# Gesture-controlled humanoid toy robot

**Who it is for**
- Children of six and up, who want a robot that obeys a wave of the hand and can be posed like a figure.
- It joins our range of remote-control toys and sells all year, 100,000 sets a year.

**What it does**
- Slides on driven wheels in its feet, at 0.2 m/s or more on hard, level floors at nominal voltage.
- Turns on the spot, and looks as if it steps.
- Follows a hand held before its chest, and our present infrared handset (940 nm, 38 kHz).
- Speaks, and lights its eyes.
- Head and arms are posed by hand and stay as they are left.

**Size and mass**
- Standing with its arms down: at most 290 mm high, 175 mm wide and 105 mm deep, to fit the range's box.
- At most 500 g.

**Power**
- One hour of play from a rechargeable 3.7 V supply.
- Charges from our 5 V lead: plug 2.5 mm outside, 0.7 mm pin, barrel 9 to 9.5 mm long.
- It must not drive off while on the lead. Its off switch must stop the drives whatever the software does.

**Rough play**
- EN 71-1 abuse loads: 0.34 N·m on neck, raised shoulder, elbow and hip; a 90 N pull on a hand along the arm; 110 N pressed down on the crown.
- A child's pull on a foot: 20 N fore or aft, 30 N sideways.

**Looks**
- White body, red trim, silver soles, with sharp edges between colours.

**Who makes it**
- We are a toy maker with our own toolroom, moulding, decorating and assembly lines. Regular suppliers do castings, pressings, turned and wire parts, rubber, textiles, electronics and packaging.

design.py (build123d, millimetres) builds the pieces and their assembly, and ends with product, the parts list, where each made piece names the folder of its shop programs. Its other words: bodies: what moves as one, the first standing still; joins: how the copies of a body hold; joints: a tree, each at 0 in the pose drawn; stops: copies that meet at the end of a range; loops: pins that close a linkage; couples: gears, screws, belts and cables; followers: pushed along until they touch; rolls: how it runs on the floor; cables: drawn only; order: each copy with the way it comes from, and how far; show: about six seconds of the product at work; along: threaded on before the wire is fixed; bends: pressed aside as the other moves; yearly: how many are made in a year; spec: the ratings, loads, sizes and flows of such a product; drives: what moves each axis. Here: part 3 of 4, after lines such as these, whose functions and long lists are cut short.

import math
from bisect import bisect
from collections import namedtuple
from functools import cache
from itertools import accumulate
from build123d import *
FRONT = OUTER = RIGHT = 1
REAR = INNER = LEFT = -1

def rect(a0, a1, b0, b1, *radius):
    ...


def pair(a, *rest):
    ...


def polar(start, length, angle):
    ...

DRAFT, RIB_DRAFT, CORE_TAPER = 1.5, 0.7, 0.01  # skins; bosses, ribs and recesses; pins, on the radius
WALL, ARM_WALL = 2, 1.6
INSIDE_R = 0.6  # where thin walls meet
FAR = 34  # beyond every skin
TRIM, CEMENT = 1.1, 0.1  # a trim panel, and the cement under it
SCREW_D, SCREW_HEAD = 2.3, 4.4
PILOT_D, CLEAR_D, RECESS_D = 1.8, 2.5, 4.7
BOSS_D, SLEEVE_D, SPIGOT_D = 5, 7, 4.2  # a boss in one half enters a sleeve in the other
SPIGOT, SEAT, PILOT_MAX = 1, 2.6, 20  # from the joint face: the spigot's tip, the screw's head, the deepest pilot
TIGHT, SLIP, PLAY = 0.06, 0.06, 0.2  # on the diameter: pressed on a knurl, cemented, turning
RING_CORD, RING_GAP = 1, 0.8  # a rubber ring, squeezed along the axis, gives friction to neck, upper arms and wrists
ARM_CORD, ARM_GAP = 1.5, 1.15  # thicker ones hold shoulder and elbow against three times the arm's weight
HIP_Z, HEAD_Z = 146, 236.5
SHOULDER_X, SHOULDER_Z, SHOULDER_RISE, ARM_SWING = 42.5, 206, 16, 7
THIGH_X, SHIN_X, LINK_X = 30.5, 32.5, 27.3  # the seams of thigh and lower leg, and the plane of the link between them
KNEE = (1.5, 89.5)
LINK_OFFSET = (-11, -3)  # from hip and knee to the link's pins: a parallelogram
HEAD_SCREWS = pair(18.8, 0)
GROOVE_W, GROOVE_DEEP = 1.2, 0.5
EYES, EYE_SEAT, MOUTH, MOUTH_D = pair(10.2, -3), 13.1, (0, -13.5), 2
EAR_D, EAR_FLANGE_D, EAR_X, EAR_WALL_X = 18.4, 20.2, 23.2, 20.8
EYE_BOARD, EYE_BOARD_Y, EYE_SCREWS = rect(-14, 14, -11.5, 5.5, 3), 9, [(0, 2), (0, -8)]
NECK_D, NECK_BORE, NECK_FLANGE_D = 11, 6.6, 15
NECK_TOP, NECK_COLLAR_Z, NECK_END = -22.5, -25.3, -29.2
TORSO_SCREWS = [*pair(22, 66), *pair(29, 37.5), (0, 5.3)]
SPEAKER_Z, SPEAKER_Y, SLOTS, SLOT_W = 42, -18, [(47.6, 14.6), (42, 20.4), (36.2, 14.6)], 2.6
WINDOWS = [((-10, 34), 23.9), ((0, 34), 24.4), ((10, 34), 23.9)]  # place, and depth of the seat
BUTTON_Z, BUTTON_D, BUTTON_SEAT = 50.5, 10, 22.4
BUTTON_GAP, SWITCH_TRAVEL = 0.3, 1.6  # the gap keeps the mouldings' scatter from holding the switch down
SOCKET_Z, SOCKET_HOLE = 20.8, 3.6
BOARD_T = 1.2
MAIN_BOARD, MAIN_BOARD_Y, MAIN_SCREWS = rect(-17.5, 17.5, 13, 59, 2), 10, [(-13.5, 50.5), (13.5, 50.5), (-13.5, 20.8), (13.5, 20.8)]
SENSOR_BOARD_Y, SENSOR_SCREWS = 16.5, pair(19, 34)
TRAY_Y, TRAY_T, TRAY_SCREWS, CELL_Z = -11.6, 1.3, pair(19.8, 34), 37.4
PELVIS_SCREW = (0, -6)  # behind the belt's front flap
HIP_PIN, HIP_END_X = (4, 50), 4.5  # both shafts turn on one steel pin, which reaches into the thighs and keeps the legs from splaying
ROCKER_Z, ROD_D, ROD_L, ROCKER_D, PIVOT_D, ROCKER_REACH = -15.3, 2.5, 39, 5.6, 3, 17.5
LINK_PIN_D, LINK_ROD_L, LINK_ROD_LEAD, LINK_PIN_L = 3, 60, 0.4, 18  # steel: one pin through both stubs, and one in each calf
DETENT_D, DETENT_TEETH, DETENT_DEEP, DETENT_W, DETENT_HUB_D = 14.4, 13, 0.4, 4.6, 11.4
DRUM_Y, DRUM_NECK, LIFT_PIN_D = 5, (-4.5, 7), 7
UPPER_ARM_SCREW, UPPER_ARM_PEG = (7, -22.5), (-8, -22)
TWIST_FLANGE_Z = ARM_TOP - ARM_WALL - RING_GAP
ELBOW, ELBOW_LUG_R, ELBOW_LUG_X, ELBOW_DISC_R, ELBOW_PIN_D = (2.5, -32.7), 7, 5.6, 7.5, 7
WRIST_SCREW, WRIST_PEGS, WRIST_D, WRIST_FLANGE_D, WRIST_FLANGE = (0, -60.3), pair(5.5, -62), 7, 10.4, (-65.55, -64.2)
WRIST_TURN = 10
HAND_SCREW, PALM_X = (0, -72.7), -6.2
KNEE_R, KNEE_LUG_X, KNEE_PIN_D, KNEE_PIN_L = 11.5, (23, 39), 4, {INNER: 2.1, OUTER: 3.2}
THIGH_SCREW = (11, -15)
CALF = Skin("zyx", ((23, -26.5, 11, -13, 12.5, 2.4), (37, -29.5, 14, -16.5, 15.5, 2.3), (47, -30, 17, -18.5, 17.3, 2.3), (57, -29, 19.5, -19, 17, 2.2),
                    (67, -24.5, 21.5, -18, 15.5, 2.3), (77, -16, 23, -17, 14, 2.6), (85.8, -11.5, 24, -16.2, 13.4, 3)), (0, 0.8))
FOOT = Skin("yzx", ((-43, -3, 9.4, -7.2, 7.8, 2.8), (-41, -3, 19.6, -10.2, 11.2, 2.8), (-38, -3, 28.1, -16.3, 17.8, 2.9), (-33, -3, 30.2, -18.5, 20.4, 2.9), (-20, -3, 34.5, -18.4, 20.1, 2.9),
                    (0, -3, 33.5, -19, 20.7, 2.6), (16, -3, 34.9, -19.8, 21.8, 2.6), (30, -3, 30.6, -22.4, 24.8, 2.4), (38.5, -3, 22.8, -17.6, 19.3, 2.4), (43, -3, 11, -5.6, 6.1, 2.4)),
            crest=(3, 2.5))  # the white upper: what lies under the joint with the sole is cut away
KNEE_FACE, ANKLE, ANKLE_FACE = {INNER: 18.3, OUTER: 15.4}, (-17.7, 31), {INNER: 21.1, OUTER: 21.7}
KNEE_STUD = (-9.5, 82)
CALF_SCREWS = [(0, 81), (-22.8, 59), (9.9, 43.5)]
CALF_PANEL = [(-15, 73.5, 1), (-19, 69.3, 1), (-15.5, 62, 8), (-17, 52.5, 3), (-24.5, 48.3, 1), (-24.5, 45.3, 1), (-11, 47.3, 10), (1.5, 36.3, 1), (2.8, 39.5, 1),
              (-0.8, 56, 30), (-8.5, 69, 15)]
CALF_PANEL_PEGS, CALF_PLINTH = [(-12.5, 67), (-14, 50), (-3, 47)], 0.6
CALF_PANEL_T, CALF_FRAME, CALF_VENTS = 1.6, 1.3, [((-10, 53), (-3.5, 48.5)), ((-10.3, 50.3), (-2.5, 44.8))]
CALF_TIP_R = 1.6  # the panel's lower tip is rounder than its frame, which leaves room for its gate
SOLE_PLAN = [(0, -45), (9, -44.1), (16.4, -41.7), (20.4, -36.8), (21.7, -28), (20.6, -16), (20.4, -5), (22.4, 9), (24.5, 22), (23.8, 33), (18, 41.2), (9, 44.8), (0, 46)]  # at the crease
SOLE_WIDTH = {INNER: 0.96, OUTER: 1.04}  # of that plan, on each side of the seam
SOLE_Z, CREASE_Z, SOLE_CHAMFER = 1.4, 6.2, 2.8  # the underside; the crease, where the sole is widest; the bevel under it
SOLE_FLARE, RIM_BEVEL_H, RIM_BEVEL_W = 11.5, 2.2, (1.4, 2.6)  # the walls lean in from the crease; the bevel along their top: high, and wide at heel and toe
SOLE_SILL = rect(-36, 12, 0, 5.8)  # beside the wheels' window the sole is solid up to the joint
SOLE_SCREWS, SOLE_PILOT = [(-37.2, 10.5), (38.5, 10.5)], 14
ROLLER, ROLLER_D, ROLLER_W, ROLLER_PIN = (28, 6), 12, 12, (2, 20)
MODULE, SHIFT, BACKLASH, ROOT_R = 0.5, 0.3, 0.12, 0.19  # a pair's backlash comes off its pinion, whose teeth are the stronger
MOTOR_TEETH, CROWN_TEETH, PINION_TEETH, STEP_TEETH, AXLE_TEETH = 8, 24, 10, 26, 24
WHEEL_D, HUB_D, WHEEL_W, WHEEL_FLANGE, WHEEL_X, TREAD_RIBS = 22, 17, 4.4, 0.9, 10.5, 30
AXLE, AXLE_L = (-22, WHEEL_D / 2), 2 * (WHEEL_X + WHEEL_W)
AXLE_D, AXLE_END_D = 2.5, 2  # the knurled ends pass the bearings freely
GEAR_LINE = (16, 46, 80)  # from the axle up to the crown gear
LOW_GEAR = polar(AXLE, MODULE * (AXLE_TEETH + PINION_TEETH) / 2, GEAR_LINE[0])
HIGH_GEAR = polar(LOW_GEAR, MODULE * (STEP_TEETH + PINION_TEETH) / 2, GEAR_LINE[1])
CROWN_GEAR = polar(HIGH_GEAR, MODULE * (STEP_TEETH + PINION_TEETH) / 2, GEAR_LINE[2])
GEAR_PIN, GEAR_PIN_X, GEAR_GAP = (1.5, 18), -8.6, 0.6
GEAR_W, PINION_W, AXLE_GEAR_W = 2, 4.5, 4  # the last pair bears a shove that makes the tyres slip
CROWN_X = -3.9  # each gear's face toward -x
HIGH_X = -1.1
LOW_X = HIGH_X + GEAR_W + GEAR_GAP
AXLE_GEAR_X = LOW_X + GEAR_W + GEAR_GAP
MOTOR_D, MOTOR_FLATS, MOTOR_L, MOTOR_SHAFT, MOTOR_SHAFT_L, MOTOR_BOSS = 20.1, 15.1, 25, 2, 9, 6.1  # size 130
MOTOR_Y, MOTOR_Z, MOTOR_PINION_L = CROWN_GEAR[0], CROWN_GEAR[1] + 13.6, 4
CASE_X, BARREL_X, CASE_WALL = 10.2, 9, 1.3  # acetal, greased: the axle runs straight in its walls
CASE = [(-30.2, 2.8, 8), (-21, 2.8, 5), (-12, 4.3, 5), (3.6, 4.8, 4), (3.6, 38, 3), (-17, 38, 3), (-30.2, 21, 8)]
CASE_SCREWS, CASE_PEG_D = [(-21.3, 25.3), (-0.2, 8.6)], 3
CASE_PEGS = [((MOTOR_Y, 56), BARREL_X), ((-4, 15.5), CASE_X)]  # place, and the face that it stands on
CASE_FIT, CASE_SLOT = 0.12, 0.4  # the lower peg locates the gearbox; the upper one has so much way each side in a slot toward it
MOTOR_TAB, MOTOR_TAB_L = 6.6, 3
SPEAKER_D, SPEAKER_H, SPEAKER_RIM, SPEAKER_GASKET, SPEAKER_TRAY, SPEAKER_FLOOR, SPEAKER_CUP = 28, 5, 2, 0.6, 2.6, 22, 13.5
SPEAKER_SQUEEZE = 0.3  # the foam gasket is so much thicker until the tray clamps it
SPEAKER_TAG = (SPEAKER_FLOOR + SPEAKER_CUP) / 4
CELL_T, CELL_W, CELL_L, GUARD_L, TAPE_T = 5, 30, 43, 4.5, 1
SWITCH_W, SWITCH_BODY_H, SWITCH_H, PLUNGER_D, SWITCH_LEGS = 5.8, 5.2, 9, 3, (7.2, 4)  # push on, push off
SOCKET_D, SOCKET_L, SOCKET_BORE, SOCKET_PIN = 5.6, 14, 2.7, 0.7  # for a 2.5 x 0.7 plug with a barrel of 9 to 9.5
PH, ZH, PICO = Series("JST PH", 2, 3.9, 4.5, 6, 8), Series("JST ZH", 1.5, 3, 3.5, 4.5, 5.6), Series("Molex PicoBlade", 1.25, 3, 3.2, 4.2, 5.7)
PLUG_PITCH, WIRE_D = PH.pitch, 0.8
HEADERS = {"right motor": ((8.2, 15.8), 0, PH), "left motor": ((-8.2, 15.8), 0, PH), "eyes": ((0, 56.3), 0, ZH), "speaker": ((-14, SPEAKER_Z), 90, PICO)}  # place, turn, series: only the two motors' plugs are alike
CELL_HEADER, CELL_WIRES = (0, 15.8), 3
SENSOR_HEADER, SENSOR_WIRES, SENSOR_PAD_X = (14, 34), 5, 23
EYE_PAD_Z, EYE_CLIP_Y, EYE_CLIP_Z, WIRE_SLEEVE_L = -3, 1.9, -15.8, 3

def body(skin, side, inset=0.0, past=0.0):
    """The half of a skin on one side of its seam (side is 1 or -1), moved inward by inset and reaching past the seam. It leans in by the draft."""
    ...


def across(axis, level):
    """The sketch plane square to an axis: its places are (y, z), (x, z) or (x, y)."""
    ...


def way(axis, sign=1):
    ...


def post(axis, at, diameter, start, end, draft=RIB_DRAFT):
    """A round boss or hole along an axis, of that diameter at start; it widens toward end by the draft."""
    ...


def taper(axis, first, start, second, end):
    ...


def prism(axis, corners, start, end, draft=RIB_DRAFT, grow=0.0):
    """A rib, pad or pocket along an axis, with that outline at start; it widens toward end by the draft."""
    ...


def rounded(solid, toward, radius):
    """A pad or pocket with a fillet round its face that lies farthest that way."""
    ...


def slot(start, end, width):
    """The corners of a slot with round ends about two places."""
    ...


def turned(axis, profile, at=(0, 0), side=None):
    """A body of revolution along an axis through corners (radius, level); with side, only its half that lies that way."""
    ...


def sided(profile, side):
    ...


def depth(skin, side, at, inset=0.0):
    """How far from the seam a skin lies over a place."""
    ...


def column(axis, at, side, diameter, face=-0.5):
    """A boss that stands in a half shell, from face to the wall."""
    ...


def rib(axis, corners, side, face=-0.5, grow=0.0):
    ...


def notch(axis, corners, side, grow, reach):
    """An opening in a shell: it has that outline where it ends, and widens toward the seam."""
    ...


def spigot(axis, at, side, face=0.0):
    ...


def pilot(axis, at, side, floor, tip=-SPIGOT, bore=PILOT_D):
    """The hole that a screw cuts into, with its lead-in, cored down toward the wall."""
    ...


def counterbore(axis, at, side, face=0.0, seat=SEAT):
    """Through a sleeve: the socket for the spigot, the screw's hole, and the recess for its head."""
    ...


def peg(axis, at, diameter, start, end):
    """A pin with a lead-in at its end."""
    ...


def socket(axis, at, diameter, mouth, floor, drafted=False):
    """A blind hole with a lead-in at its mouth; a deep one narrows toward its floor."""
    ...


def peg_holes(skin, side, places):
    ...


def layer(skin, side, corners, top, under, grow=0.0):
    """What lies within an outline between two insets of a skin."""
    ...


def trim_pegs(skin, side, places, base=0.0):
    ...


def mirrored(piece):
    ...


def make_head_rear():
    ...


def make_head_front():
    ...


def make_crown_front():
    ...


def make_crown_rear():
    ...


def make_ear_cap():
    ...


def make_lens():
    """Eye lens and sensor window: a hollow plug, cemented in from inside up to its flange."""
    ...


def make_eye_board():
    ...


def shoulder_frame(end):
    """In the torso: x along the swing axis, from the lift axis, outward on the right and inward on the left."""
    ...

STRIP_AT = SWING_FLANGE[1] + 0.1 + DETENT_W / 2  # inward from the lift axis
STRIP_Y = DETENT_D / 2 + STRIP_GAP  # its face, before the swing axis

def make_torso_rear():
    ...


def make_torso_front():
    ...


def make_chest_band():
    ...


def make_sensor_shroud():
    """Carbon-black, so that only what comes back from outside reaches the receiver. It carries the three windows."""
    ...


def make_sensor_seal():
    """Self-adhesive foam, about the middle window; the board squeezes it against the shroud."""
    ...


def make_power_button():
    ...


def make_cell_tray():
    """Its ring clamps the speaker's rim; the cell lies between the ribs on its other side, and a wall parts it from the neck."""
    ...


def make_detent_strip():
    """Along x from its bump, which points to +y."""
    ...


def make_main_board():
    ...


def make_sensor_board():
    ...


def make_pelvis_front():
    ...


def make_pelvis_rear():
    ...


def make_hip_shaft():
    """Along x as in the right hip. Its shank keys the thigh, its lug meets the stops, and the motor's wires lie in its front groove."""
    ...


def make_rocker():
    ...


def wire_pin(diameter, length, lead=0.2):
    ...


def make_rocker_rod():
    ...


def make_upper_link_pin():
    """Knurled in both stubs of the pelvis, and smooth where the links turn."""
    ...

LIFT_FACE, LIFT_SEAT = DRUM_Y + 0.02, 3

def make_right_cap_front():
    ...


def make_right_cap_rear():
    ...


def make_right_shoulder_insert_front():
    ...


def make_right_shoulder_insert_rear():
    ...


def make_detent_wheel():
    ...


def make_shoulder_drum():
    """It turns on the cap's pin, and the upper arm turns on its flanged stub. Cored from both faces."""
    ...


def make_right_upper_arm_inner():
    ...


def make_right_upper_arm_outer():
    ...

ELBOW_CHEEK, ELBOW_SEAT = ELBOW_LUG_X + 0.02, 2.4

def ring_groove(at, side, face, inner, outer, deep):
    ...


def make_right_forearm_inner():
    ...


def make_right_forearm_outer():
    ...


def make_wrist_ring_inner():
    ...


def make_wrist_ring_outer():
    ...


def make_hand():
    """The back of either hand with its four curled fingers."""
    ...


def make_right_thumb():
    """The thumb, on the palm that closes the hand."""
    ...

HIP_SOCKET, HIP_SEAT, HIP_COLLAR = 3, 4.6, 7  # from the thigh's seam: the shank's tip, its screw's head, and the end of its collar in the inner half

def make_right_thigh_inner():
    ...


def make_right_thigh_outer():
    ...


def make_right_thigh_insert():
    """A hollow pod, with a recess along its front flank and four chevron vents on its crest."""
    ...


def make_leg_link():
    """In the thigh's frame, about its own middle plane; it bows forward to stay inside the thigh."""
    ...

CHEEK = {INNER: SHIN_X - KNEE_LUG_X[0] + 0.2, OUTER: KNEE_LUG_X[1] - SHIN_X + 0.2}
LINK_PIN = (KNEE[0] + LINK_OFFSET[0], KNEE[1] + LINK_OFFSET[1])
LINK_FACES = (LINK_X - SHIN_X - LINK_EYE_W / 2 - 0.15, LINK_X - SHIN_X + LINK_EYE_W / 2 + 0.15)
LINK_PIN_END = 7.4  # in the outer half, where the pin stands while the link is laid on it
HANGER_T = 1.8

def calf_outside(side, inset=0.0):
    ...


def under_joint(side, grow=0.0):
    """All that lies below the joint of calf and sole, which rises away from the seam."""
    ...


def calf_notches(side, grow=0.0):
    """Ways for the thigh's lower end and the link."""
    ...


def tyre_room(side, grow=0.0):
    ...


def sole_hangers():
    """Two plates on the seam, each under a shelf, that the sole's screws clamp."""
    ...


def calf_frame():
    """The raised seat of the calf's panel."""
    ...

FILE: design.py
def calf_half(side):
    (upper, upper_face), (lower, lower_face) = CASE_PEGS
    toward = math.degrees(math.atan2(lower[1] - upper[1], lower[0] - upper[0]))
    peg_way = lambda width: slot(polar(upper, -CASE_SLOT, toward), polar(upper, CASE_SLOT, toward), width)
    bosses = [column("x", at, side, SLEEVE_D if side == INNER else BOSS_D) for at in CALF_SCREWS]
    bosses += [rib("x", peg_way(CASE_PEG_D + 2.4), side, upper_face), column("x", lower, side, CASE_PEG_D + 2.4, lower_face)]
    bosses += [column("x", KNEE, side, 6.2, CHEEK[side]), column("x", LINK_PIN, side, LINK_PIN_D + 3, -LINK_FACES[0] if side == INNER else -0.5)]
    bosses.append(rib("x", rect(KNEE[0] - 0.7, KNEE[0] + 0.7, CALF_SCREWS[0][1], 103), side, CHEEK[side] + 0.3))  # stiffens the knee's boss, from the barrel's wall to the screw
    if side == OUTER:
        bosses += [rib("x", corners, side) for corners in sole_hangers()[0]]
    with BuildPart() as hollow:
        add(calf_outside(side, WALL))
        add(bosses, mode=Mode.SUBTRACT)
    with BuildPart() as part:
        add(calf_outside(side))
        if side == OUTER:
            add(calf_frame())
        else:
            add(turned("x", [(0, -11), (3, -11), (2.8, -15.3), (1.8, -16.2), (0, -16.5)], KNEE_STUD))
        add(hollow.part, mode=Mode.SUBTRACT)
        add(under_joint(side, 0.03), mode=Mode.SUBTRACT)
        add([*calf_notches(side), tyre_room(side)], mode=Mode.SUBTRACT)
        add(peg("x", KNEE, KNEE_PIN_D, side * (CHEEK[side] + 0.5), side * (CHEEK[side] - KNEE_PIN_L[side])))
        add([ring_groove(KNEE, side, KNEE_FACE[side], 3.8, 5.6, 0.8), ring_groove(ANKLE, side, ANKLE_FACE[side], 4.2, 6, 0.8)], mode=Mode.SUBTRACT)
        add(post("x", KNEE, PILOT_D, side * (CHEEK[side] - 4), side * (KNEE_FACE[side] - WALL), -RIB_DRAFT), mode=Mode.SUBTRACT)
        bore = CASE_PEG_D + CASE_FIT
        add(socket("x", lower, bore, side * lower_face, side * (depth(FOOT, side, lower) - WALL), drafted=True), mode=Mode.SUBTRACT)
        add(prism("x", peg_way(bore), side * (upper_face + 0.3), side * (depth(CALF, side, upper) - WALL), -0.6), mode=Mode.SUBTRACT)
        add(taper("x", peg_way(bore + 0.8), side * (upper_face - 0.3), peg_way(bore), side * (upper_face + 0.3)), mode=Mode.SUBTRACT)
    return part.part


@cache
def make_right_calf_inner():
    with BuildPart() as part:
        add(calf_half(INNER))
        add(socket("x", LINK_PIN, LINK_PIN_D + SLIP, LINK_FACES[0], LINK_PIN_END - LINK_PIN_L - 0.2), mode=Mode.SUBTRACT)
        add([counterbore("x", at, INNER) for at in CALF_SCREWS], mode=Mode.SUBTRACT)
    return part.part

@cache
def make_right_calf_outer():
    with BuildPart() as part:
        add(calf_half(OUTER))
        add([spigot("x", at, OUTER) for at in CALF_SCREWS] + [post("x", LINK_PIN, LINK_PIN_D + 2.9, LINK_FACES[1], 0.5, 0)])
        add([prism("x", corners, 0, HANGER_T, 0) for corners in sole_hangers()[1]])
        add([pilot("x", at, OUTER, depth(CALF, OUTER, at) - 2.3) for at in CALF_SCREWS], mode=Mode.SUBTRACT)
        add([post("x", at, SPIGOT_D + 0.15, -1, HANGER_T + 0.5, 0) for at in SOLE_SCREWS], mode=Mode.SUBTRACT)
        add([socket("x", LINK_PIN, LINK_PIN_D + PLAY, LINK_FACES[1], LINK_PIN_END, drafted=True), *peg_holes(CALF, OUTER, CALF_PANEL_PEGS)], mode=Mode.SUBTRACT)
    return part.part


@cache
def make_right_calf_insert():
    with BuildPart() as vents:
        add([prism("x", slot(*ends, GROOVE_W), 10, FAR, 0) for ends in CALF_VENTS])
        add(body(CALF, OUTER, GROOVE_DEEP - CALF_PLINTH - CALF_PANEL_T), mode=Mode.SUBTRACT)
    low = min(CALF_PANEL, key=lambda corner: corner[1])
    corners = [(*corner[:2], CALF_TIP_R) if corner == low else corner for corner in CALF_PANEL]
    with BuildPart() as part:
        add(layer(CALF, OUTER, corners, -CALF_PLINTH - CALF_PANEL_T, -CALF_PLINTH - CEMENT))
        add(vents.part, mode=Mode.SUBTRACT)
        add(trim_pegs(CALF, OUTER, CALF_PANEL_PEGS, CALF_PLINTH))
    return part.part


def sole_windows(side, grow=0.0):
    """Openings for the wheels and for the toe roller."""
    return [notch("x", rect(AXLE[0] - 9.5, AXLE[0] + 9.5, -2, 8), side, grow, WHEEL_X + WHEEL_W + 0.5),
            notch("x", rect(ROLLER[0] - 6.2, ROLLER[0] + 6.2, -2, 9), side, grow, ROLLER_W / 2 + 0.25)]


@cache
def sole_stations(side, count=44):
    """From heel to toe along the crease: the place, the way inward, the height at which the top bevel begins, and that bevel's width."""
    points = [Vector(x * SOLE_WIDTH[side], y) for x, y in SOLE_PLAN]
    run = [0, *accumulate((b - a).length for a, b in zip(points, points[1:]))]
    plan = Edge.make_spline(points, [Vector(1, 0.05), Vector(-1, 0.05)], parameters=run, scale=False)
    stations = []
    for k in range(count + 1):
        at, inward = plan @ (k / count), Vector(0, 0, 1).cross(plan % (k / count))
        x, y, _ = at + inward * 3.5
        joint = max(point.Z for point, normal in under_joint(OUTER).find_intersection_points(Axis((x, y, 0), (0, 0, 1))))
        wall = joint - RIM_BEVEL_H - CREASE_Z
        heel, toe = RIM_BEVEL_W
        stations.append((at, inward, CREASE_Z + (wall + 1 + math.hypot(wall - 1, 1.5)) / 2, heel + (toe - heel) * min(max(at.Y / SOLE_PLAN[-1][1], 0), 1)))
    return stations


@cache
def sole_outside(side, inset=0.0, run=1.7):
    """Half of the sole, moved inward by inset: a bevel up to the crease, flared walls, and a bevel along their top that is run times as high as the part left under the joint."""
    lean, slope, past, rings = math.tan(math.radians(SOLE_FLARE)), math.tan(math.radians(DRAFT)), 0.3 * (inset > 0), []
    stations = sole_stations(side)
    for k, (at, inward, shoulder, bevel) in enumerate(stations):
        rise = lean * (shoulder - CREASE_Z)
        top = rise + run * bevel
        profile = [(SOLE_CHAMFER - 0.5 * inset, SOLE_Z + inset), (0, CREASE_Z + 0.15 * inset), (rise, shoulder - 0.2 * inset), (top, shoulder + run * RIM_BEVEL_H - 0.2 * inset), (top, 30 - inset)]
        points = [(at + inward * (inset + back), z) for back, z in profile]
        points = [Vector(p.X if 0 < k < len(stations) - 1 else -past, p.Y, z) for p, z in points]
        rings.append([Vector(side * p.X, p.Y, p.Z + tilt * p.X) for p, tilt in zip(points, (slope, 0, 0, 0, -3 * slope))])
    lines = [Edge.make_spline(list(ring), parameters=list(range(len(stations)))) for ring in zip(*rings)]
    walls = [Face.make_surface_from_curves(low, high) for low, high in zip(lines, lines[1:])]
    ends = [Face(Wire([line, Edge.make_line(line @ 0, line @ 1)])) for line in (lines[0], lines[-1])]
    return Solid(Shell([*walls, *ends, Face(Wire.make_polygon([*rings[0], *rings[-1][::-1]]))]))


def sole_half(side):
    (y, z), cheek = ROLLER, ROLLER_W / 2 + 0.25
    with BuildPart() as hollow:
        add(sole_outside(side, WALL, 0.7))  # inside, the bevel stops short of the joint and leaves a land
        add([column("x", at, side, SLEEVE_D if side == INNER else 6, -0.5 if side == INNER else HANGER_T) for at in SOLE_SCREWS], mode=Mode.SUBTRACT)
        add([rib("x", rect(at, 1.3 * at, level - 2.6, level + 2.6), side, -0.5 if side == INNER else HANGER_T) for at, level in SOLE_SCREWS], mode=Mode.SUBTRACT)  # ties to the wall
        add(rib("x", [(y - 2.2, 0), (y + 2.2, 0), (y + 2.2, z + 2.2, 2), (y - 2.2, z + 2.2, 2)], side, cheek - 0.5), mode=Mode.SUBTRACT)
        add(rib("x", SOLE_SILL, side, WHEEL_X + WHEEL_W + 0.6), mode=Mode.SUBTRACT)
    with BuildPart() as part:
        add(sole_outside(side))
        add(hollow.part, mode=Mode.SUBTRACT)
        add(under_joint(side), mode=Mode.INTERSECT)
        add(sole_windows(side), mode=Mode.SUBTRACT)
        add(socket("x", ROLLER, ROLLER_PIN[0] + 0.05, side * cheek, side * (ROLLER_PIN[1] / 2 + 0.2)), mode=Mode.SUBTRACT)
    return part.part


@cache
def make_right_sole_inner():
    with BuildPart() as part:
        add(sole_half(INNER))
        add([counterbore("x", at, INNER) for at in SOLE_SCREWS], mode=Mode.SUBTRACT)
    return part.part


@cache
def make_right_sole_outer():
    with BuildPart() as part:
        add(sole_half(OUTER))
        add([peg("x", at, SPIGOT_D, HANGER_T + 0.5, -SPIGOT) for at in SOLE_SCREWS])
        add([pilot("x", at, OUTER, SOLE_PILOT) for at in SOLE_SCREWS], mode=Mode.SUBTRACT)
    return part.part


@cache
def make_toe_roller():
    r, w, bore = ROLLER_D / 2, ROLLER_W / 2, ROLLER_PIN[0] / 2 + 0.1
    half = [(bore + 0.2, w), (2.4, w), (2.5, 0.8), (r - 1.6, 0.8), (r - 1.45, w - 0.3), (r - 0.5, w - 0.3), (r - 0.1, w - 0.8)]
    with BuildPart() as part:
        with BuildSketch(Plane.XZ):
            Polygon((bore, w - 0.3), *half, (r, 0), *sided(half[::-1], -1), (bore, 0.3 - w), align=None)
        revolve(axis=Axis.Z)
    return part.part


# ================================================================ foot drive, the same in both legs
def involute(teeth, shift, thinner):
    """The outline of a 20 degree gear with a tooth on +x, and rounded roots."""
    pitch = MODULE * teeth / 2
    base, root = pitch * math.cos(math.radians(20)), pitch - MODULE * (1.25 - shift)
    tip = pitch + MODULE * (1 + shift) - 0.1 * (shift > 0)
    unwound = lambda radius: math.tan(a := math.acos(min(base / radius, 1))) - a
    half = lambda radius: math.degrees((MODULE * (math.pi / 2 + 2 * shift * math.tan(math.radians(20))) - thinner) / (2 * pitch) + unwound(pitch) - unwound(radius))
    heel = root + ROOT_R  # where the root's arc meets the flank
    start, edges = max(base, heel), []
    toe = half(heel) + math.degrees(ROOT_R / heel)
    for k in range(teeth):
        middle = 360 * k / teeth
        at = lambda radius, angle: polar((0, 0), radius, middle + angle)
        for side in (-1, 1):
            edges.append(Edge.make_three_point_arc(*(at(radius, side * half(radius)) for radius in (start, (start + tip) / 2, tip))))
            if start > heel:
                edges.append(Edge.make_line(at(heel, side * half(heel)), at(start, side * half(start))))
            edges.append(Edge.make_tangent_arc(at(root, side * toe), polar((0, 0), 1, middle + side * (toe - 90)), at(heel, side * half(heel))))
        edges += [Edge.make_line(at(tip, -half(tip)), at(tip, half(tip))), Edge.make_line(at(root, toe), at(root, 360 / teeth - toe))]
    return Face(Wire(edges))


def toothed(teeth, shift, start, end, thinner=0.0):
    return Solid.extrude(Plane.XY.offset(start) * involute(teeth, shift, thinner), (0, 0, end - start))


@cache
def make_motor_pinion():
    with BuildPart() as part:
        add(toothed(MOTOR_TEETH, SHIFT, 0, MOTOR_PINION_L, BACKLASH / 2))
        add(post("z", (0, 0), 5.4, MOTOR_PINION_L, MOTOR_PINION_L + 1.6, 0))
        add(socket("z", (0, 0), MOTOR_SHAFT - TIGHT, MOTOR_PINION_L + 1.6, -1), mode=Mode.SUBTRACT)
    return part.part


CROWN_L = HIGH_X + GEAR_W + 0.2 - CROWN_X


@cache
def make_crown_gear():
    web, tips = 1.2, -CROWN_X - 1.65
    inner, outer = [(-0.5, web - 0.05), (0.5, web - 0.05), (0.21, tips), (-0.21, tips)], [(-0.76, web - 0.05), (0.76, web - 0.05), (0.11, tips), (-0.11, tips)]
    with BuildPart() as part:
        add(post("z", (0, 0), 14.3, 0, web, 0))
        tooth = taper("x", inner, 5.9, outer, 7)
        with PolarLocations(0, CROWN_TEETH):
            add(tooth)
        add(toothed(PINION_TEETH, SHIFT, web, CROWN_L, BACKLASH))
        add(socket("z", (0, 0), GEAR_PIN[0] + 0.1, 0, CROWN_L + 1), mode=Mode.SUBTRACT)
    return part.part


@cache
def make_step_gear():
    with BuildPart() as part:
        add(toothed(STEP_TEETH, -SHIFT, 0, GEAR_W))
        add(toothed(PINION_TEETH, SHIFT, GEAR_W, GEAR_W + PINION_W, BACKLASH))
        add(socket("z", (0, 0), GEAR_PIN[0] + 0.1, 0, GEAR_W + PINION_W + 1), mode=Mode.SUBTRACT)
    return part.part


AXLE_GEAR_L, AXLE_GEAR_CORE = CASE_X - CASE_WALL - 0.2 - AXLE_GEAR_X, 7.7


@cache
def make_axle_gear():
    with BuildPart() as part:
        add(toothed(AXLE_TEETH, -SHIFT, 0, AXLE_GEAR_W))
        add(post("z", (0, 0), AXLE_GEAR_CORE, AXLE_GEAR_W / 2, -0.1), mode=Mode.SUBTRACT)  # cored between hub and rim
        add(post("z", (0, 0), 5.4, AXLE_GEAR_L, 0, -RIB_DRAFT))
        add(socket("z", (0, 0), AXLE_D - TIGHT, 0, AXLE_GEAR_L + 1), mode=Mode.SUBTRACT)
    return part.part


AXLE_END = [(0, 0), (AXLE_END_D / 2 - 0.2, 0), (AXLE_END_D / 2, 0.2), (AXLE_END_D / 2, WHEEL_W - 0.25), (AXLE_D / 2, WHEEL_W + 0.1)]
AXLE_PROFILE = [*AXLE_END, *((r, AXLE_L - z) for r, z in AXLE_END[::-1])]


@cache
def make_axle():
    """Knurled under the gear, and on the thinner ends, whose shoulders the wheels stop on."""
    with BuildPart() as part:
        with BuildSketch(Plane.XZ):
            Polygon(*AXLE_PROFILE, align=None)
        revolve(axis=Axis.Z)
    return part.part


@cache
def make_wheel():
    r, bore = HUB_D / 2, (AXLE_END_D - TIGHT) / 2
    with BuildPart() as part:
        with BuildSketch(Plane.XZ):
            Polygon((bore + 0.3, 0), (r + 0.9, 0), (r + 0.9, WHEEL_FLANGE), (r, WHEEL_FLANGE), (r - 0.05, WHEEL_W - 0.3), (r - 0.3, WHEEL_W), (r - 1.4, WHEEL_W), (r - 1.5, 1.4),
                    (2.6, 1.4), (2.5, WHEEL_W), (bore, WHEEL_W), (bore, 0.3), align=None)
        revolve(axis=Axis.Z)
    return part.part


@cache
def make_tyre():
    with BuildPart() as part:
        with BuildSketch():
            Circle(WHEEL_D / 2)
            with PolarLocations(WHEEL_D / 2 + 0.2, TREAD_RIBS, 180 / TREAD_RIBS - 90):
                Circle(0.6, mode=Mode.SUBTRACT)
            Circle(0.975 * HUB_D / 2, mode=Mode.SUBTRACT)  # stretched on to the wheel
        extrude(amount=WHEEL_W - WHEEL_FLANGE)
    return part.part


def motor_barrel(side, radius, flat, low, high):
    """Half of a shape like the motor's can, whose ends lean in."""
    with BuildPart() as part:
        add(post("z", (0, MOTOR_Y), 2 * radius, low - 1, high + 1, 0))
        add(prism("x", rect(MOTOR_Y - 20, MOTOR_Y + 20, low, high), 0, side * flat, -RIB_DRAFT), mode=Mode.INTERSECT)
    return part.part


def gearbox_half(side):
    inside, top = CASE_X - CASE_WALL, MOTOR_Z + MOTOR_L
    faces = {CROWN_GEAR: (CROWN_X, CROWN_X + CROWN_L), HIGH_GEAR: (HIGH_X, HIGH_X + GEAR_W + PINION_W), LOW_GEAR: (LOW_X, LOW_X + GEAR_W + PINION_W)}
    reach = {at: side * ends[side > 0] + 0.15 for at, ends in faces.items()}  # the bosses that keep each gear in its plane
    with BuildPart() as hollow:
        add(rounded(prism("x", CASE, -side * 0.3, side * inside, -RIB_DRAFT, -CASE_WALL), way("x", side), INSIDE_R))
        add(prism("x", rect(MOTOR_Y - 3.8, MOTOR_Y + 3.8, 30, MOTOR_Z - 1.5), -side * 0.3, side * 4, -RIB_DRAFT))
        add([column("x", at, side, SLEEVE_D if side == INNER else BOSS_D) for at in CASE_SCREWS], mode=Mode.SUBTRACT)
        add([rib("x", slot(at, polar(at, 5, angle), 4.6), side) for at, angle in zip(CASE_SCREWS, (142, -45))], mode=Mode.SUBTRACT)  # ties to the wall
        add([post("x", at, 3.4, side * face, side * 12, 0.6) for at, face in reach.items()], mode=Mode.SUBTRACT)
    with BuildPart() as pocket:
        add(motor_barrel(side, MOTOR_D / 2 + 0.1, MOTOR_FLATS / 2 + 0.05, MOTOR_Z - 0.1, top + 0.2))
        fillet(edges().filter_by(Axis.Z, reverse=True, tolerance=5).filter_by(lambda edge: abs(edge.center().X) > 1), INSIDE_R)
    with BuildPart() as part:
        add(rounded(prism("x", CASE, 0, side * CASE_X, -RIB_DRAFT), way("x", side), 2 * INSIDE_R))
        add(prism("x", rect(MOTOR_Y - 5.3, MOTOR_Y + 5.3, 36, MOTOR_Z), 0, side * 5.4, -RIB_DRAFT))
        add(motor_barrel(side, MOTOR_D / 2 + 0.1 + CASE_WALL, BARREL_X, MOTOR_Z - 1.5, top + 1.7))
        add([peg("x", at, CASE_PEG_D, side * (face - 0.5), side * (face + 3)) for at, face in CASE_PEGS])
        add(hollow.part, mode=Mode.SUBTRACT)
        add([post("x", at, 3.3, side * face, side * 0.5, 0) for at, face in reach.items() if face < 0])
        add(pocket.part, mode=Mode.SUBTRACT)
        add([post("z", (0, MOTOR_Y), MOTOR_BOSS + 0.1, MOTOR_Z - 3, MOTOR_Z + 1, 0), terminal_notch(side)], mode=Mode.SUBTRACT)
        add([socket("x", at, GEAR_PIN[0] + 0.03, side * face, GEAR_PIN_X + GEAR_PIN[1] * (side == OUTER) + side * 0.05) for at, face in reach.items()], mode=Mode.SUBTRACT)
        add(post("x", AXLE, AXLE_D + 0.1, 0, side * 12, 0), mode=Mode.SUBTRACT)
        if side == INNER:
            add([counterbore("x", at, side) for at in CASE_SCREWS], mode=Mode.SUBTRACT)
        else:
            add([spigot("x", at, side) for at in CASE_SCREWS])
            add([pilot("x", at, side, inside) for at in CASE_SCREWS], mode=Mode.SUBTRACT)
    return part.part


def terminal_notch(side, grow=0.0):
    return notch("x", rect(MOTOR_Y - 7.6, MOTOR_Y + 7.6, MOTOR_Z + MOTOR_L - 2, MOTOR_Z + MOTOR_L + 4), side, grow, 3.4)


@cache
def make_gearbox_cover():
    return gearbox_half(INNER)


@cache
def make_gearbox_case():
    return gearbox_half(OUTER)


# ================================================================ left limbs
def make_left_cap_front():
    return mirrored(make_right_cap_front())


def make_left_cap_rear():
    return mirrored(make_right_cap_rear())


def make_left_shoulder_insert_front():
    return mirrored(make_right_shoulder_insert_front())


def make_left_shoulder_insert_rear():
    return mirrored(make_right_shoulder_insert_rear())


def make_left_upper_arm_inner():
    return mirrored(make_right_upper_arm_inner())


def make_left_upper_arm_outer():
    return mirrored(make_right_upper_arm_outer())


def make_left_forearm_inner():
    return mirrored(make_right_forearm_inner())


def make_left_forearm_outer():
    return mirrored(make_right_forearm_outer())


def make_left_thumb():
    return mirrored(make_right_thumb())


def make_left_thigh_inner():
    return mirrored(make_right_thigh_inner())


def make_left_thigh_outer():
    return mirrored(make_right_thigh_outer())


def make_left_thigh_insert():
    return mirrored(make_right_thigh_insert())


def make_left_calf_inner():
    return mirrored(make_right_calf_inner())


def make_left_calf_outer():
    return mirrored(make_right_calf_outer())


def make_left_calf_insert():
    return mirrored(make_right_calf_insert())


def make_left_sole_inner():
    return mirrored(make_right_sole_inner())


def make_left_sole_outer():
    return mirrored(make_right_sole_outer())


# ================================================================ bought parts
UP, DOWN = (Align.CENTER, Align.CENTER, Align.MIN), (Align.CENTER, Align.CENTER, Align.MAX)


def make_screw(length):
    """Pan-head screw for plastics, with a cross recess."""
    r, head = SCREW_D / 2, SCREW_HEAD / 2
    with BuildPart() as part:
        with BuildSketch(Plane.XZ):
            Polygon((0, -length), (0.25, -length), (r, 1.84 - length), (r, 0), (head, 0), (head, 1.1), (1.45, 1.9), (0, 1.9), align=None)
        revolve(axis=Axis.Z)
        with BuildSketch(Plane.XY.offset(1.9)):
            Rectangle(2.4, 0.5)
            Rectangle(0.5, 2.4)
        extrude(amount=-1, mode=Mode.SUBTRACT)
    return part.part


def make_friction_ring(bore, cord=RING_CORD):
    with BuildPart() as part:
        Torus((bore + cord) / 2, cord / 2)
    return part.part


def make_wire_sleeve():
    """Shrunk on to both wires of the eyes; it bears on their rib, so that no pull reaches the solder."""
    with BuildPart() as part:
        with BuildSketch():
            SlotCenterToCenter(PLUG_PITCH, WIRE_D + 0.8)
            SlotCenterToCenter(PLUG_PITCH, WIRE_D, mode=Mode.SUBTRACT)
        extrude(amount=WIRE_SLEEVE_L)
    return part.part


def make_motor():
    with BuildPart() as part:
        for less, top, length in ((0, 0, MOTOR_L - 5), (1, 5 - MOTOR_L, 5)):  # can and end cap
            with BuildSketch(Plane.XY.offset(top)):
                Circle((MOTOR_D - less) / 2)
                Rectangle(MOTOR_D + 1, MOTOR_FLATS - less, mode=Mode.INTERSECT)
            extrude(amount=-length)
        fillet(part.faces().sort_by(Axis.Z)[-1].edges(), 0.9)
        Cylinder(MOTOR_BOSS / 2, 1.6, align=UP)
        Cylinder(MOTOR_SHAFT / 2 + 0.02, 5.2, mode=Mode.SUBTRACT)
        with Locations((0, 0, -MOTOR_L)):
            Cylinder(MOTOR_BOSS / 2, 1.5, align=DOWN)
            with Locations(pair(MOTOR_TAB, 0)):
                Box(0.4, 2, MOTOR_TAB_L, align=DOWN)
    return part.part


def make_motor_shaft():
    with BuildPart() as part:
        with Locations((0, 0, MOTOR_SHAFT_L)):
            Cylinder(MOTOR_SHAFT / 2, MOTOR_SHAFT_L + 2.5, align=DOWN)
        chamfer(part.edges().group_by(Axis.Z)[-1], 0.2)
    return part.part


def make_capacitor():
    with BuildPart() as part:
        Cylinder(1.1, 3.8, rotation=(0, 90, 0))
        fillet(part.edges().filter_by(GeomType.CIRCLE), 0.6)
        Cylinder(0.25, 2 * MOTOR_TAB - 0.4, rotation=(0, 90, 0))
    return part.part


def make_cell():
    with BuildPart() as part:
        with Locations((-GUARD_L / 2, 0)):
            Box(CELL_L - GUARD_L, CELL_W, CELL_T, align=UP)
        fillet(part.edges().filter_by(Axis.X), 1.5)
    return part.part


def make_cell_guard():
    with BuildPart() as part:
        with Locations(((CELL_L - GUARD_L) / 2, 0, CELL_T / 2)):
            Box(GUARD_L, CELL_W - 1.5, 3.6)
        fillet(part.faces().sort_by(Axis.X)[-1].edges(), 0.5)
    return part.part


def make_tape():
    with BuildPart() as part:
        Box(30, 20, TAPE_T, align=DOWN)
    return part.part


def make_speaker_basket():
    r, neck, floor, rim = SPEAKER_D / 2, SPEAKER_D / 2 - SPEAKER_RIM - 0.8, SPEAKER_FLOOR / 2, -SPEAKER_GASKET
    with BuildPart() as part:
        with BuildSketch(Plane.XZ):
            Polygon((0, -SPEAKER_TRAY), (floor, -SPEAKER_TRAY), (neck, rim), (r, rim), (r, rim - 0.5), (neck + 0.5, rim - 0.5), (floor + 0.4, -SPEAKER_TRAY - 0.5),
                    (SPEAKER_CUP / 2, -SPEAKER_TRAY - 0.5), (SPEAKER_CUP / 2, -SPEAKER_H), (0, -SPEAKER_H), align=None)
        revolve(axis=Axis.Z)
        with PolarLocations(SPEAKER_TAG, 6):
            Hole(1.1)
    return part.part


def make_speaker_cone():
    r, rim, low = SPEAKER_D / 2 - SPEAKER_RIM - 0.02, -SPEAKER_GASKET, 0.6 - SPEAKER_TRAY
    line = [(r, rim), (r - 2.7, rim), (4.9, low), (2.5, low + 0.9), (0, low + 1.2)]
    with BuildPart() as part:
        with BuildSketch(Plane.XZ):
            Polygon(*line, *((x, z + 0.25) for x, z in line[::-1]), align=None)
        revolve(axis=Axis.Z)
    return part.part


def make_speaker_gasket():
    with BuildPart() as part:
        with Locations((0, 0, SPEAKER_SQUEEZE)):
            Cylinder(SPEAKER_D / 2, SPEAKER_GASKET + SPEAKER_SQUEEZE, align=DOWN)
        Hole(SPEAKER_D / 2 - SPEAKER_RIM)
    return part.part


def make_speaker_terminals():
    with BuildPart() as part:
        with Locations((0, -SPEAKER_TAG, -SPEAKER_TRAY - 0.5)):
            Box(5.1, 3.6, 0.6, align=DOWN)
            with Locations(pair(1.35, 0)):
                Cylinder(1.1, 0.8, align=DOWN)
    return part.part


def make_switch():
    with BuildPart() as part:
        Box(SWITCH_W, SWITCH_W, SWITCH_BODY_H, align=UP)
        with GridLocations(*SWITCH_LEGS, 2, 2):
            Box(1.6, 0.7, 0.3, align=UP)
        with Locations((0, 0, SWITCH_BODY_H)):
            Hole(PLUNGER_D / 2 + 0.1, 0.8 + SWITCH_TRAVEL)
    return part.part


def make_switch_plunger():
    with BuildPart() as part:
        with Locations((0, 0, SWITCH_H)):
            Cylinder(PLUNGER_D / 2, SWITCH_H - SWITCH_BODY_H + 0.8, align=DOWN)
        chamfer(part.edges().group_by(Axis.Z)[-1], 0.15)
    return part.part


def make_charging_socket():
    with BuildPart() as part:
        Cylinder(SOCKET_D / 2, SOCKET_L, align=UP)
        Box(SOCKET_D + 3.4, 1.6, 0.3, align=UP)
        with Locations((0, 0, SOCKET_L)):
            Hole(SOCKET_BORE / 2, 8)
        Cylinder(SOCKET_PIN / 2, SOCKET_L - 1.5, align=UP)
    return part.part


def make_header(pins, series=PH):
    """Top entry; the slot in its wall keys the plug."""
    span = series.pitch * (pins - 1)
    with BuildPart() as part:
        Box(span + series.ends, series.depth, series.header, align=UP)
        with Locations((0, 0, 1.5)):
            Box(span + series.ends - 1, series.depth - 1, series.header, align=UP, mode=Mode.SUBTRACT)
            with Locations((0, series.depth / 2 - 0.25)):
                Box(span - 0.3 * series.pitch, 1, series.header, align=UP, mode=Mode.SUBTRACT)
    return part.part


def make_plug(pins, series=PH):
    span = series.pitch * (pins - 1)
    with BuildPart() as part:
        with Locations((0, 0, series.plug)):
            Box(span + series.ends - 1, series.depth - 1 + TIGHT / 2, series.plug - 1.5, align=DOWN)
            Box(span + series.ends - 0.1, series.depth - 0.1, 0.8, align=DOWN)
            with Locations((0, series.depth / 2 - 0.35)):
                Box(span - 0.3 * series.pitch - 0.2, 0.6, series.plug - 1.5, align=DOWN)
    return part.part


# ================================================================ assembly
SIDES = {RIGHT: "right", LEFT: "left"}
X, Y, Z = Vector(1, 0, 0), Vector(0, 1, 0), Vector(0, 0, 1)
TORSO_AT, HEAD_AT = Pos(0, 0, HIP_Z), Pos(0, 0, HEAD_Z)
ARM_AT = {end: TORSO_AT * shoulder_frame(end) * Rot(ARM_SWING, 0, 0) for end in SIDES}
THIGH_AT = {end: Pos(end * THIGH_X, 0, HIP_Z) for end in SIDES}
SHIN_AT = {end: Pos(end * SHIN_X, 0, 0) for end in SIDES}
HAND_AT = {end: ARM_AT[end] * Rot(0, 0, -end * WRIST_TURN) for end in SIDES}
HANDED = {RIGHT: Rot(0, 0, 0), LEFT: Rot(0, 0, 180)}


def facing(axis, at, level, sign=1):
    """A place whose z points along an axis, and whose y points up."""
    return Plane(across(axis, level).from_local_coords(at), Z.cross(way(axis, sign)), way(axis, sign)).location


def from_inside(end, at, seat=SEAT):
    """Of a screw that is driven from a limb's inner side."""
    return facing("x", at, -end * seat, -end)


def meshed(phase, toward, teeth):
    """The turn of a gear that lies in that direction from a pinion."""
    return toward + 180 - (180 - PINION_TEETH * (toward - phase)) / teeth


DETENT_TURN = -90  # on its square: a notch meets the strip
HIGH_TURN = meshed(0, GEAR_LINE[2] + 180, STEP_TEETH)
LOW_TURN = meshed(HIGH_TURN, GEAR_LINE[1] + 180, STEP_TEETH)
AXLE_TURN = meshed(LOW_TURN, GEAR_LINE[0] + 180, AXLE_TEETH)
MOTOR_AT = {end: SHIN_AT[end] * Plane((0, MOTOR_Y, MOTOR_Z), Y, -Z).location for end in SIDES}
SPEAKER_AT = TORSO_AT * Plane((0, SPEAKER_Y, SPEAKER_Z), -Z, -Y).location
CELL_AT = TORSO_AT * Plane((0, TRAY_Y + TRAY_T + TAPE_T, CELL_Z), -Z, Y).location
SWITCH_AT = TORSO_AT * facing("y", (0, BUTTON_Z), MAIN_BOARD_Y)
HEADER_AT = {name: TORSO_AT * facing("y", at, MAIN_BOARD_Y - BOARD_T, REAR) * Rot(0, 0, turn) for name, (at, turn, series) in HEADERS.items()}
CELL_HEADER_AT = TORSO_AT * facing("y", CELL_HEADER, MAIN_BOARD_Y - BOARD_T, REAR)
SENSOR_HEADER_AT = TORSO_AT * facing("y", SENSOR_HEADER, MAIN_BOARD_Y - BOARD_T, REAR) * Rot(0, 0, 90)

if __name__ == "__main__":
    screw, short_screw, motor, motor_shaft, capacitor = make_screw(8), make_screw(6), make_motor(), make_motor_shaft(), make_capacitor()
    header, plug, gear_pin, roller_pin = make_header(2), make_plug(2), wire_pin(*GEAR_PIN, 0.15), wire_pin(*ROLLER_PIN)
    link_pin = wire_pin(LINK_PIN_D, LINK_PIN_L, 0.3)
    wrist_ring, arm_ring = make_friction_ring(WRIST_D), make_friction_ring(LIFT_PIN_D, ARM_CORD)
    assembly = Compound(children=[
        TORSO_AT * make_torso_front(),  # Torso front-1
        TORSO_AT * make_torso_rear(),  # Torso rear-1
        *[TORSO_AT * facing("y", at, -SEAT, REAR) * screw for at in TORSO_SCREWS],  # Torso screw
        TORSO_AT * make_chest_band(),  # Chest band-1
        *[TORSO_AT * facing("y", at, seat) * make_lens() for at, seat in WINDOWS],  # Sensor window
        TORSO_AT * make_sensor_shroud(),  # Sensor shroud-1
        TORSO_AT * facing("y", WINDOWS[1][0], SENSOR_BOARD_Y) * make_sensor_seal(),  # Sensor seal-1
        TORSO_AT * facing("y", (0, BUTTON_Z), BUTTON_SEAT) * make_power_button(),  # Power button-1
        TORSO_AT * facing("y", (0, 0), SENSOR_BOARD_Y - BOARD_T) * make_sensor_board(),  # Sensor board-1
        *[TORSO_AT * facing("y", at, SENSOR_BOARD_Y - BOARD_T, REAR) * short_screw for at in SENSOR_SCREWS],  # Sensor board screw
        TORSO_AT * facing("y", (0, 0), MAIN_BOARD_Y - BOARD_T) * make_main_board(),  # Main board-1
        *[TORSO_AT * facing("y", at, MAIN_BOARD_Y - BOARD_T, REAR) * short_screw for at in MAIN_SCREWS],  # Main board screw
        SWITCH_AT * make_switch(),  # Switch-1
        SWITCH_AT * make_switch_plunger(),  # Switch plunger-1
        TORSO_AT * facing("y", (0, SOCKET_Z), MAIN_BOARD_Y) * make_charging_socket(),  # Charging socket-1
        *[HEADER_AT[f"{side} motor"] * header for side in SIDES.values()],  # Header
        *[HEADER_AT[f"{side} motor"] * plug for side in SIDES.values()],  # Plug
        HEADER_AT["eyes"] * make_header(2, ZH),  # Eye header-1
        HEADER_AT["eyes"] * make_plug(2, ZH),  # Eye plug-1
        HEADER_AT["speaker"] * make_header(2, PICO),  # Speaker header-1
        HEADER_AT["speaker"] * make_plug(2, PICO),  # Speaker plug-1
        CELL_HEADER_AT * make_header(CELL_WIRES),  # Cell header-1
        CELL_HEADER_AT * make_plug(CELL_WIRES),  # Cell plug-1
        SENSOR_HEADER_AT * make_header(SENSOR_WIRES),  # Sensor header-1
        SENSOR_HEADER_AT * make_plug(SENSOR_WIRES),  # Sensor plug-1
        SPEAKER_AT * make_speaker_basket(),  # Speaker basket-1
        SPEAKER_AT * make_speaker_cone(),  # Speaker cone-1
        SPEAKER_AT * make_speaker_gasket(),  # Speaker gasket-1
        SPEAKER_AT * make_speaker_terminals(),  # Speaker terminals-1

        TORSO_AT * make_cell_tray(),  # Cell tray-1
        *[TORSO_AT * facing("y", at, TRAY_Y + TRAY_T) * short_screw for at in TRAY_SCREWS],  # Tray screw
        CELL_AT * make_tape(),  # Foam tape-1
        CELL_AT * make_cell(),  # Cell-1
        CELL_AT * make_cell_guard(),  # Cell protection board-1
        *[TORSO_AT * shoulder_frame(end) * Plane((-end * STRIP_AT, STRIP_Y, 0), Z, X).location * make_detent_strip() for end in SIDES],  # Detent strip

        HEAD_AT * make_head_front(),  # Head front-1
        HEAD_AT * make_head_rear(),  # Head rear-1
        *[HEAD_AT * facing("y", at, -SEAT, REAR) * screw for at in HEAD_SCREWS],  # Head screw
        HEAD_AT * Pos(0, 0, NECK_COLLAR_Z - RING_GAP / 2) * make_friction_ring(NECK_D),  # Neck friction ring-1
        HEAD_AT * make_crown_front(),  # Crown front-1
        HEAD_AT * make_crown_rear(),  # Crown rear-1
        *[HEAD_AT * facing("x", (0, 0), end * EAR_X, end) * make_ear_cap() for end in SIDES],  # Ear cap
        *[HEAD_AT * facing("y", at, EYE_SEAT) * make_lens() for at in EYES],  # Eye lens
        HEAD_AT * facing("y", (0, 0), EYE_BOARD_Y - BOARD_T) * make_eye_board(),  # Eye board-1
        *[HEAD_AT * facing("y", at, EYE_BOARD_Y - BOARD_T, REAR) * short_screw for at in EYE_SCREWS],  # Eye board screw
        HEAD_AT * Pos(0, EYE_CLIP_Y, EYE_CLIP_Z + 0.75) * make_wire_sleeve(),  # Wire sleeve-1

        ARM_AT[RIGHT] * make_right_cap_front(),  # Right cap front-1
        ARM_AT[RIGHT] * make_right_cap_rear(),  # Right cap rear-1
        ARM_AT[RIGHT] * make_right_shoulder_insert_front(),  # Right shoulder insert front-1
        ARM_AT[RIGHT] * make_right_shoulder_insert_rear(),  # Right shoulder insert rear-1
        ARM_AT[RIGHT] * make_right_upper_arm_inner(),  # Right upper arm inner-1
        ARM_AT[RIGHT] * make_right_upper_arm_outer(),  # Right upper arm outer-1
        ARM_AT[RIGHT] * make_right_forearm_inner(),  # Right forearm inner-1
        ARM_AT[RIGHT] * make_right_forearm_outer(),  # Right forearm outer-1
        HAND_AT[RIGHT] * make_right_thumb(),  # Right thumb-1
        ARM_AT[LEFT] * make_left_cap_front(),  # Left cap front-1
        ARM_AT[LEFT] * make_left_cap_rear(),  # Left cap rear-1
        ARM_AT[LEFT] * make_left_shoulder_insert_front(),  # Left shoulder insert front-1
        ARM_AT[LEFT] * make_left_shoulder_insert_rear(),  # Left shoulder insert rear-1
        ARM_AT[LEFT] * make_left_upper_arm_inner(),  # Left upper arm inner-1
        ARM_AT[LEFT] * make_left_upper_arm_outer(),  # Left upper arm outer-1
        ARM_AT[LEFT] * make_left_forearm_inner(),  # Left forearm inner-1
        ARM_AT[LEFT] * make_left_forearm_outer(),  # Left forearm outer-1
        HAND_AT[LEFT] * make_left_thumb(),  # Left thumb-1
        *[ARM_AT[end] * facing("x", (0, 0), -end * (STRIP_AT - DETENT_W / 2), -end) * Rot(0, 0, 90 - 90 * end + DETENT_TURN * end) * make_detent_wheel() for end in SIDES],  # Detent wheel
        *[ARM_AT[end] * HANDED[end] * make_shoulder_drum() for end in SIDES],  # Shoulder drum
        *[ARM_AT[end] * HANDED[end] * make_wrist_ring_inner() for end in SIDES],  # Wrist ring inner
        *[ARM_AT[end] * HANDED[end] * make_wrist_ring_outer() for end in SIDES],  # Wrist ring outer
        *[HAND_AT[end] * HANDED[end] * make_hand() for end in SIDES],  # Hand
        *[ARM_AT[end] * facing("y", (0, 0), DRUM_Y + ARM_GAP / 2) * arm_ring for end in SIDES],  # Shoulder friction ring
        *[ARM_AT[end] * Pos(0, 0, TWIST_FLANGE_Z + RING_GAP / 2) * wrist_ring for end in SIDES],  # Twist friction ring
        *[ARM_AT[end] * Pos(0, 0, WRIST_FLANGE[0] - RING_GAP / 2) * wrist_ring for end in SIDES],  # Wrist friction ring
        *[ARM_AT[end] * facing("x", ELBOW, end * (ELBOW_LUG_X + ARM_GAP / 2)) * arm_ring for end in SIDES],  # Elbow friction ring
        *[ARM_AT[end] * facing("y", (0, 0), -LIFT_FACE - LIFT_SEAT, REAR) * screw for end in SIDES],  # Shoulder screw
        *[ARM_AT[end] * from_inside(end, UPPER_ARM_SCREW) * screw for end in SIDES],  # Upper arm screw
        *[ARM_AT[end] * from_inside(end, ELBOW, ELBOW_CHEEK + ELBOW_SEAT) * screw for end in SIDES],  # Elbow screw
        *[ARM_AT[end] * from_inside(end, WRIST_SCREW) * screw for end in SIDES],  # Wrist screw
        *[HAND_AT[end] * from_inside(end, HAND_SCREW) * screw for end in SIDES],  # Hand screw

        TORSO_AT * make_pelvis_front(),  # Pelvis front-1
        TORSO_AT * make_pelvis_rear(),  # Pelvis rear-1
        TORSO_AT * facing("y", PELVIS_SCREW, SEAT) * screw,  # Pelvis screw-1
        TORSO_AT * facing("x", (0, 0), -HIP_PIN[1] / 2) * wire_pin(*HIP_PIN, 0.3),  # Hip pin-1
        TORSO_AT * facing("x", LINK_OFFSET, -LINK_ROD_L / 2) * make_upper_link_pin(),  # Upper link pin-1
        TORSO_AT * Pos(0, 0, ROCKER_Z) * make_rocker(),  # Rocker-1
        TORSO_AT * facing("x", (0, ROCKER_Z), -ROD_L / 2) * make_rocker_rod(),  # Rocker rod-1
        *[TORSO_AT * HANDED[end] * make_hip_shaft() for end in SIDES],  # Hip shaft
        *[THIGH_AT[end] * facing("x", (0, 0), end * HIP_SEAT, end) * screw for end in SIDES],  # Hip screw
        *[TORSO_AT * Pos(end * LINK_X, 0, 0) * make_leg_link() for end in SIDES],  # Leg link
        *[SHIN_AT[end] * facing("x", LINK_PIN, end * LINK_PIN_END, -end) * link_pin for end in SIDES],  # Lower link pin
        THIGH_AT[RIGHT] * make_right_thigh_inner(),  # Right thigh inner-1
        THIGH_AT[RIGHT] * make_right_thigh_outer(),  # Right thigh outer-1
        THIGH_AT[RIGHT] * make_right_thigh_insert(),  # Right thigh insert-1
        SHIN_AT[RIGHT] * make_right_calf_inner(),  # Right calf inner-1
        SHIN_AT[RIGHT] * make_right_calf_outer(),  # Right calf outer-1
        SHIN_AT[RIGHT] * make_right_calf_insert(),  # Right calf insert-1
        SHIN_AT[RIGHT] * make_right_sole_inner(),  # Right sole inner-1
        SHIN_AT[RIGHT] * make_right_sole_outer(),  # Right sole outer-1
        THIGH_AT[LEFT] * make_left_thigh_inner(),  # Left thigh inner-1
        THIGH_AT[LEFT] * make_left_thigh_outer(),  # Left thigh outer-1
        THIGH_AT[LEFT] * make_left_thigh_insert(),  # Left thigh insert-1
        SHIN_AT[LEFT] * make_left_calf_inner(),  # Left calf inner-1
        SHIN_AT[LEFT] * make_left_calf_outer(),  # Left calf outer-1
        SHIN_AT[LEFT] * make_left_calf_insert(),  # Left calf insert-1
        SHIN_AT[LEFT] * make_left_sole_inner(),  # Left sole inner-1
        SHIN_AT[LEFT] * make_left_sole_outer(),  # Left sole outer-1
        *[THIGH_AT[end] * from_inside(end, THIGH_SCREW) * screw for end in SIDES],  # Thigh screw
        *[SHIN_AT[end] * from_inside(end, at) * screw for at in CALF_SCREWS for end in SIDES],  # Calf screw
        *[SHIN_AT[end] * from_inside(end, at) * screw for at in SOLE_SCREWS for end in SIDES],  # Sole screw
        *[SHIN_AT[end] * facing("x", ROLLER, 0) * make_toe_roller() for end in SIDES],  # Toe roller
        *[SHIN_AT[end] * facing("x", ROLLER, -ROLLER_PIN[1] / 2) * roller_pin for end in SIDES],  # Roller pin

        *[SHIN_AT[end] * make_gearbox_case() for end in SIDES],  # Gearbox case
        *[SHIN_AT[end] * make_gearbox_cover() for end in SIDES],  # Gearbox cover
        *[SHIN_AT[end] * facing("x", at, -SEAT, INNER) * screw for at in CASE_SCREWS for end in SIDES],  # Gearbox screw
        *[SHIN_AT[end] * facing("x", at, GEAR_PIN_X) * gear_pin for at in (LOW_GEAR, HIGH_GEAR, CROWN_GEAR) for end in SIDES],  # Gear pin
        *[MOTOR_AT[end] * motor for end in SIDES],  # Motor
        *[MOTOR_AT[end] * motor_shaft for end in SIDES],  # Motor shaft
        *[MOTOR_AT[end] * Pos(0, 0, 0.3 - MOTOR_L - MOTOR_TAB_L) * capacitor for end in SIDES],  # Motor capacitor
        *[SHIN_AT[end] * Pos(0, MOTOR_Y, MOTOR_Z - MOTOR_SHAFT_L) * Rot(0, 0, 180 / MOTOR_TEETH) * make_motor_pinion() for end in SIDES],  # Motor pinion
        *[SHIN_AT[end] * facing("x", CROWN_GEAR, CROWN_X) * make_crown_gear() for end in SIDES],  # Crown gear
        *[SHIN_AT[end] * facing("x", at, x) * Rot(0, 0, turn) * make_step_gear() for at, x, turn in ((LOW_GEAR, LOW_X, LOW_TURN), (HIGH_GEAR, HIGH_X, HIGH_TURN)) for end in SIDES],  # Step gear
        *[SHIN_AT[end] * facing("x", AXLE, AXLE_GEAR_X) * Rot(0, 0, AXLE_TURN) * make_axle_gear() for end in SIDES],  # Axle gear
        *[SHIN_AT[end] * facing("x", AXLE, -AXLE_L / 2) * make_axle() for end in SIDES],  # Axle
        *[SHIN_AT[end] * facing("x", AXLE, side * WHEEL_X, side) * make_wheel() for side in SIDES for end in SIDES],  # Wheel
        *[SHIN_AT[end] * facing("x", AXLE, side * (WHEEL_X + WHEEL_FLANGE), side) * make_tyre() for side in SIDES for end in SIDES],  # Tyre
    ])


# ================================================================ product
def point(place, *at):
    return [round(v, 3) for v in (place * Pos(*at)).position]


def heading(place, *along):
    return [round(v, 5) for v in (place * Pos(*along)).position - place.position]


def copies(name, count):
    return [f"{name}-{k + 1}" for k in range(count)]


def limb(end, *names):
    """Copies on one side. {} stands for Right or Left; of shared pieces, odd copies are right and even ones left, and (name, 0, 1) are the first two on that side."""
    found = []
    for name in names:
        name, *numbers = name if isinstance(name, tuple) else (name, 0)
        found += [name.format(SIDES[end].title()) + "-1" if "{}" in name else f"{name}-{2 * k + 1 + (end == LEFT)}" for k in numbers]
    return found


def made(material, finish, *names):
    handed = [name.format(side.title()) for name in names for side in SIDES.values()]
    return {name: {"folder": name.lower().replace(" ", "_"), "material": material, "finish": finish} for name in handed}


def bought(name, material, finish, grams, **more):
    return {"bought": name, "material": material, "finish": finish, "grams": grams, **more}


def put(names, along=None, travel=25):
    return {"put": names, **({"from": list(along), "travel": travel} if along else {})}


def hinge(name, on, moves, at, axis, **more):
    return {"name": name, "type": "hinge", "on": on, "moves": moves, "at": at, "axis": axis, **more}


def lead(finish, through, start, finish_way):
    """A wire through places (body, point), with its direction at both ends."""
    points = [Vector(at) for _, at in through]
    ways = [Vector(start), *((b - a).normalized() + (c - b).normalized() for a, b, c in zip(points, points[1:], points[2:])), Vector(finish_way)]
    return {"d": WIRE_D, "finish": finish, "through": [[name, list(at), [round(v, 3) for v in along.normalized()]] for (name, at), along in zip(through, ways)]}
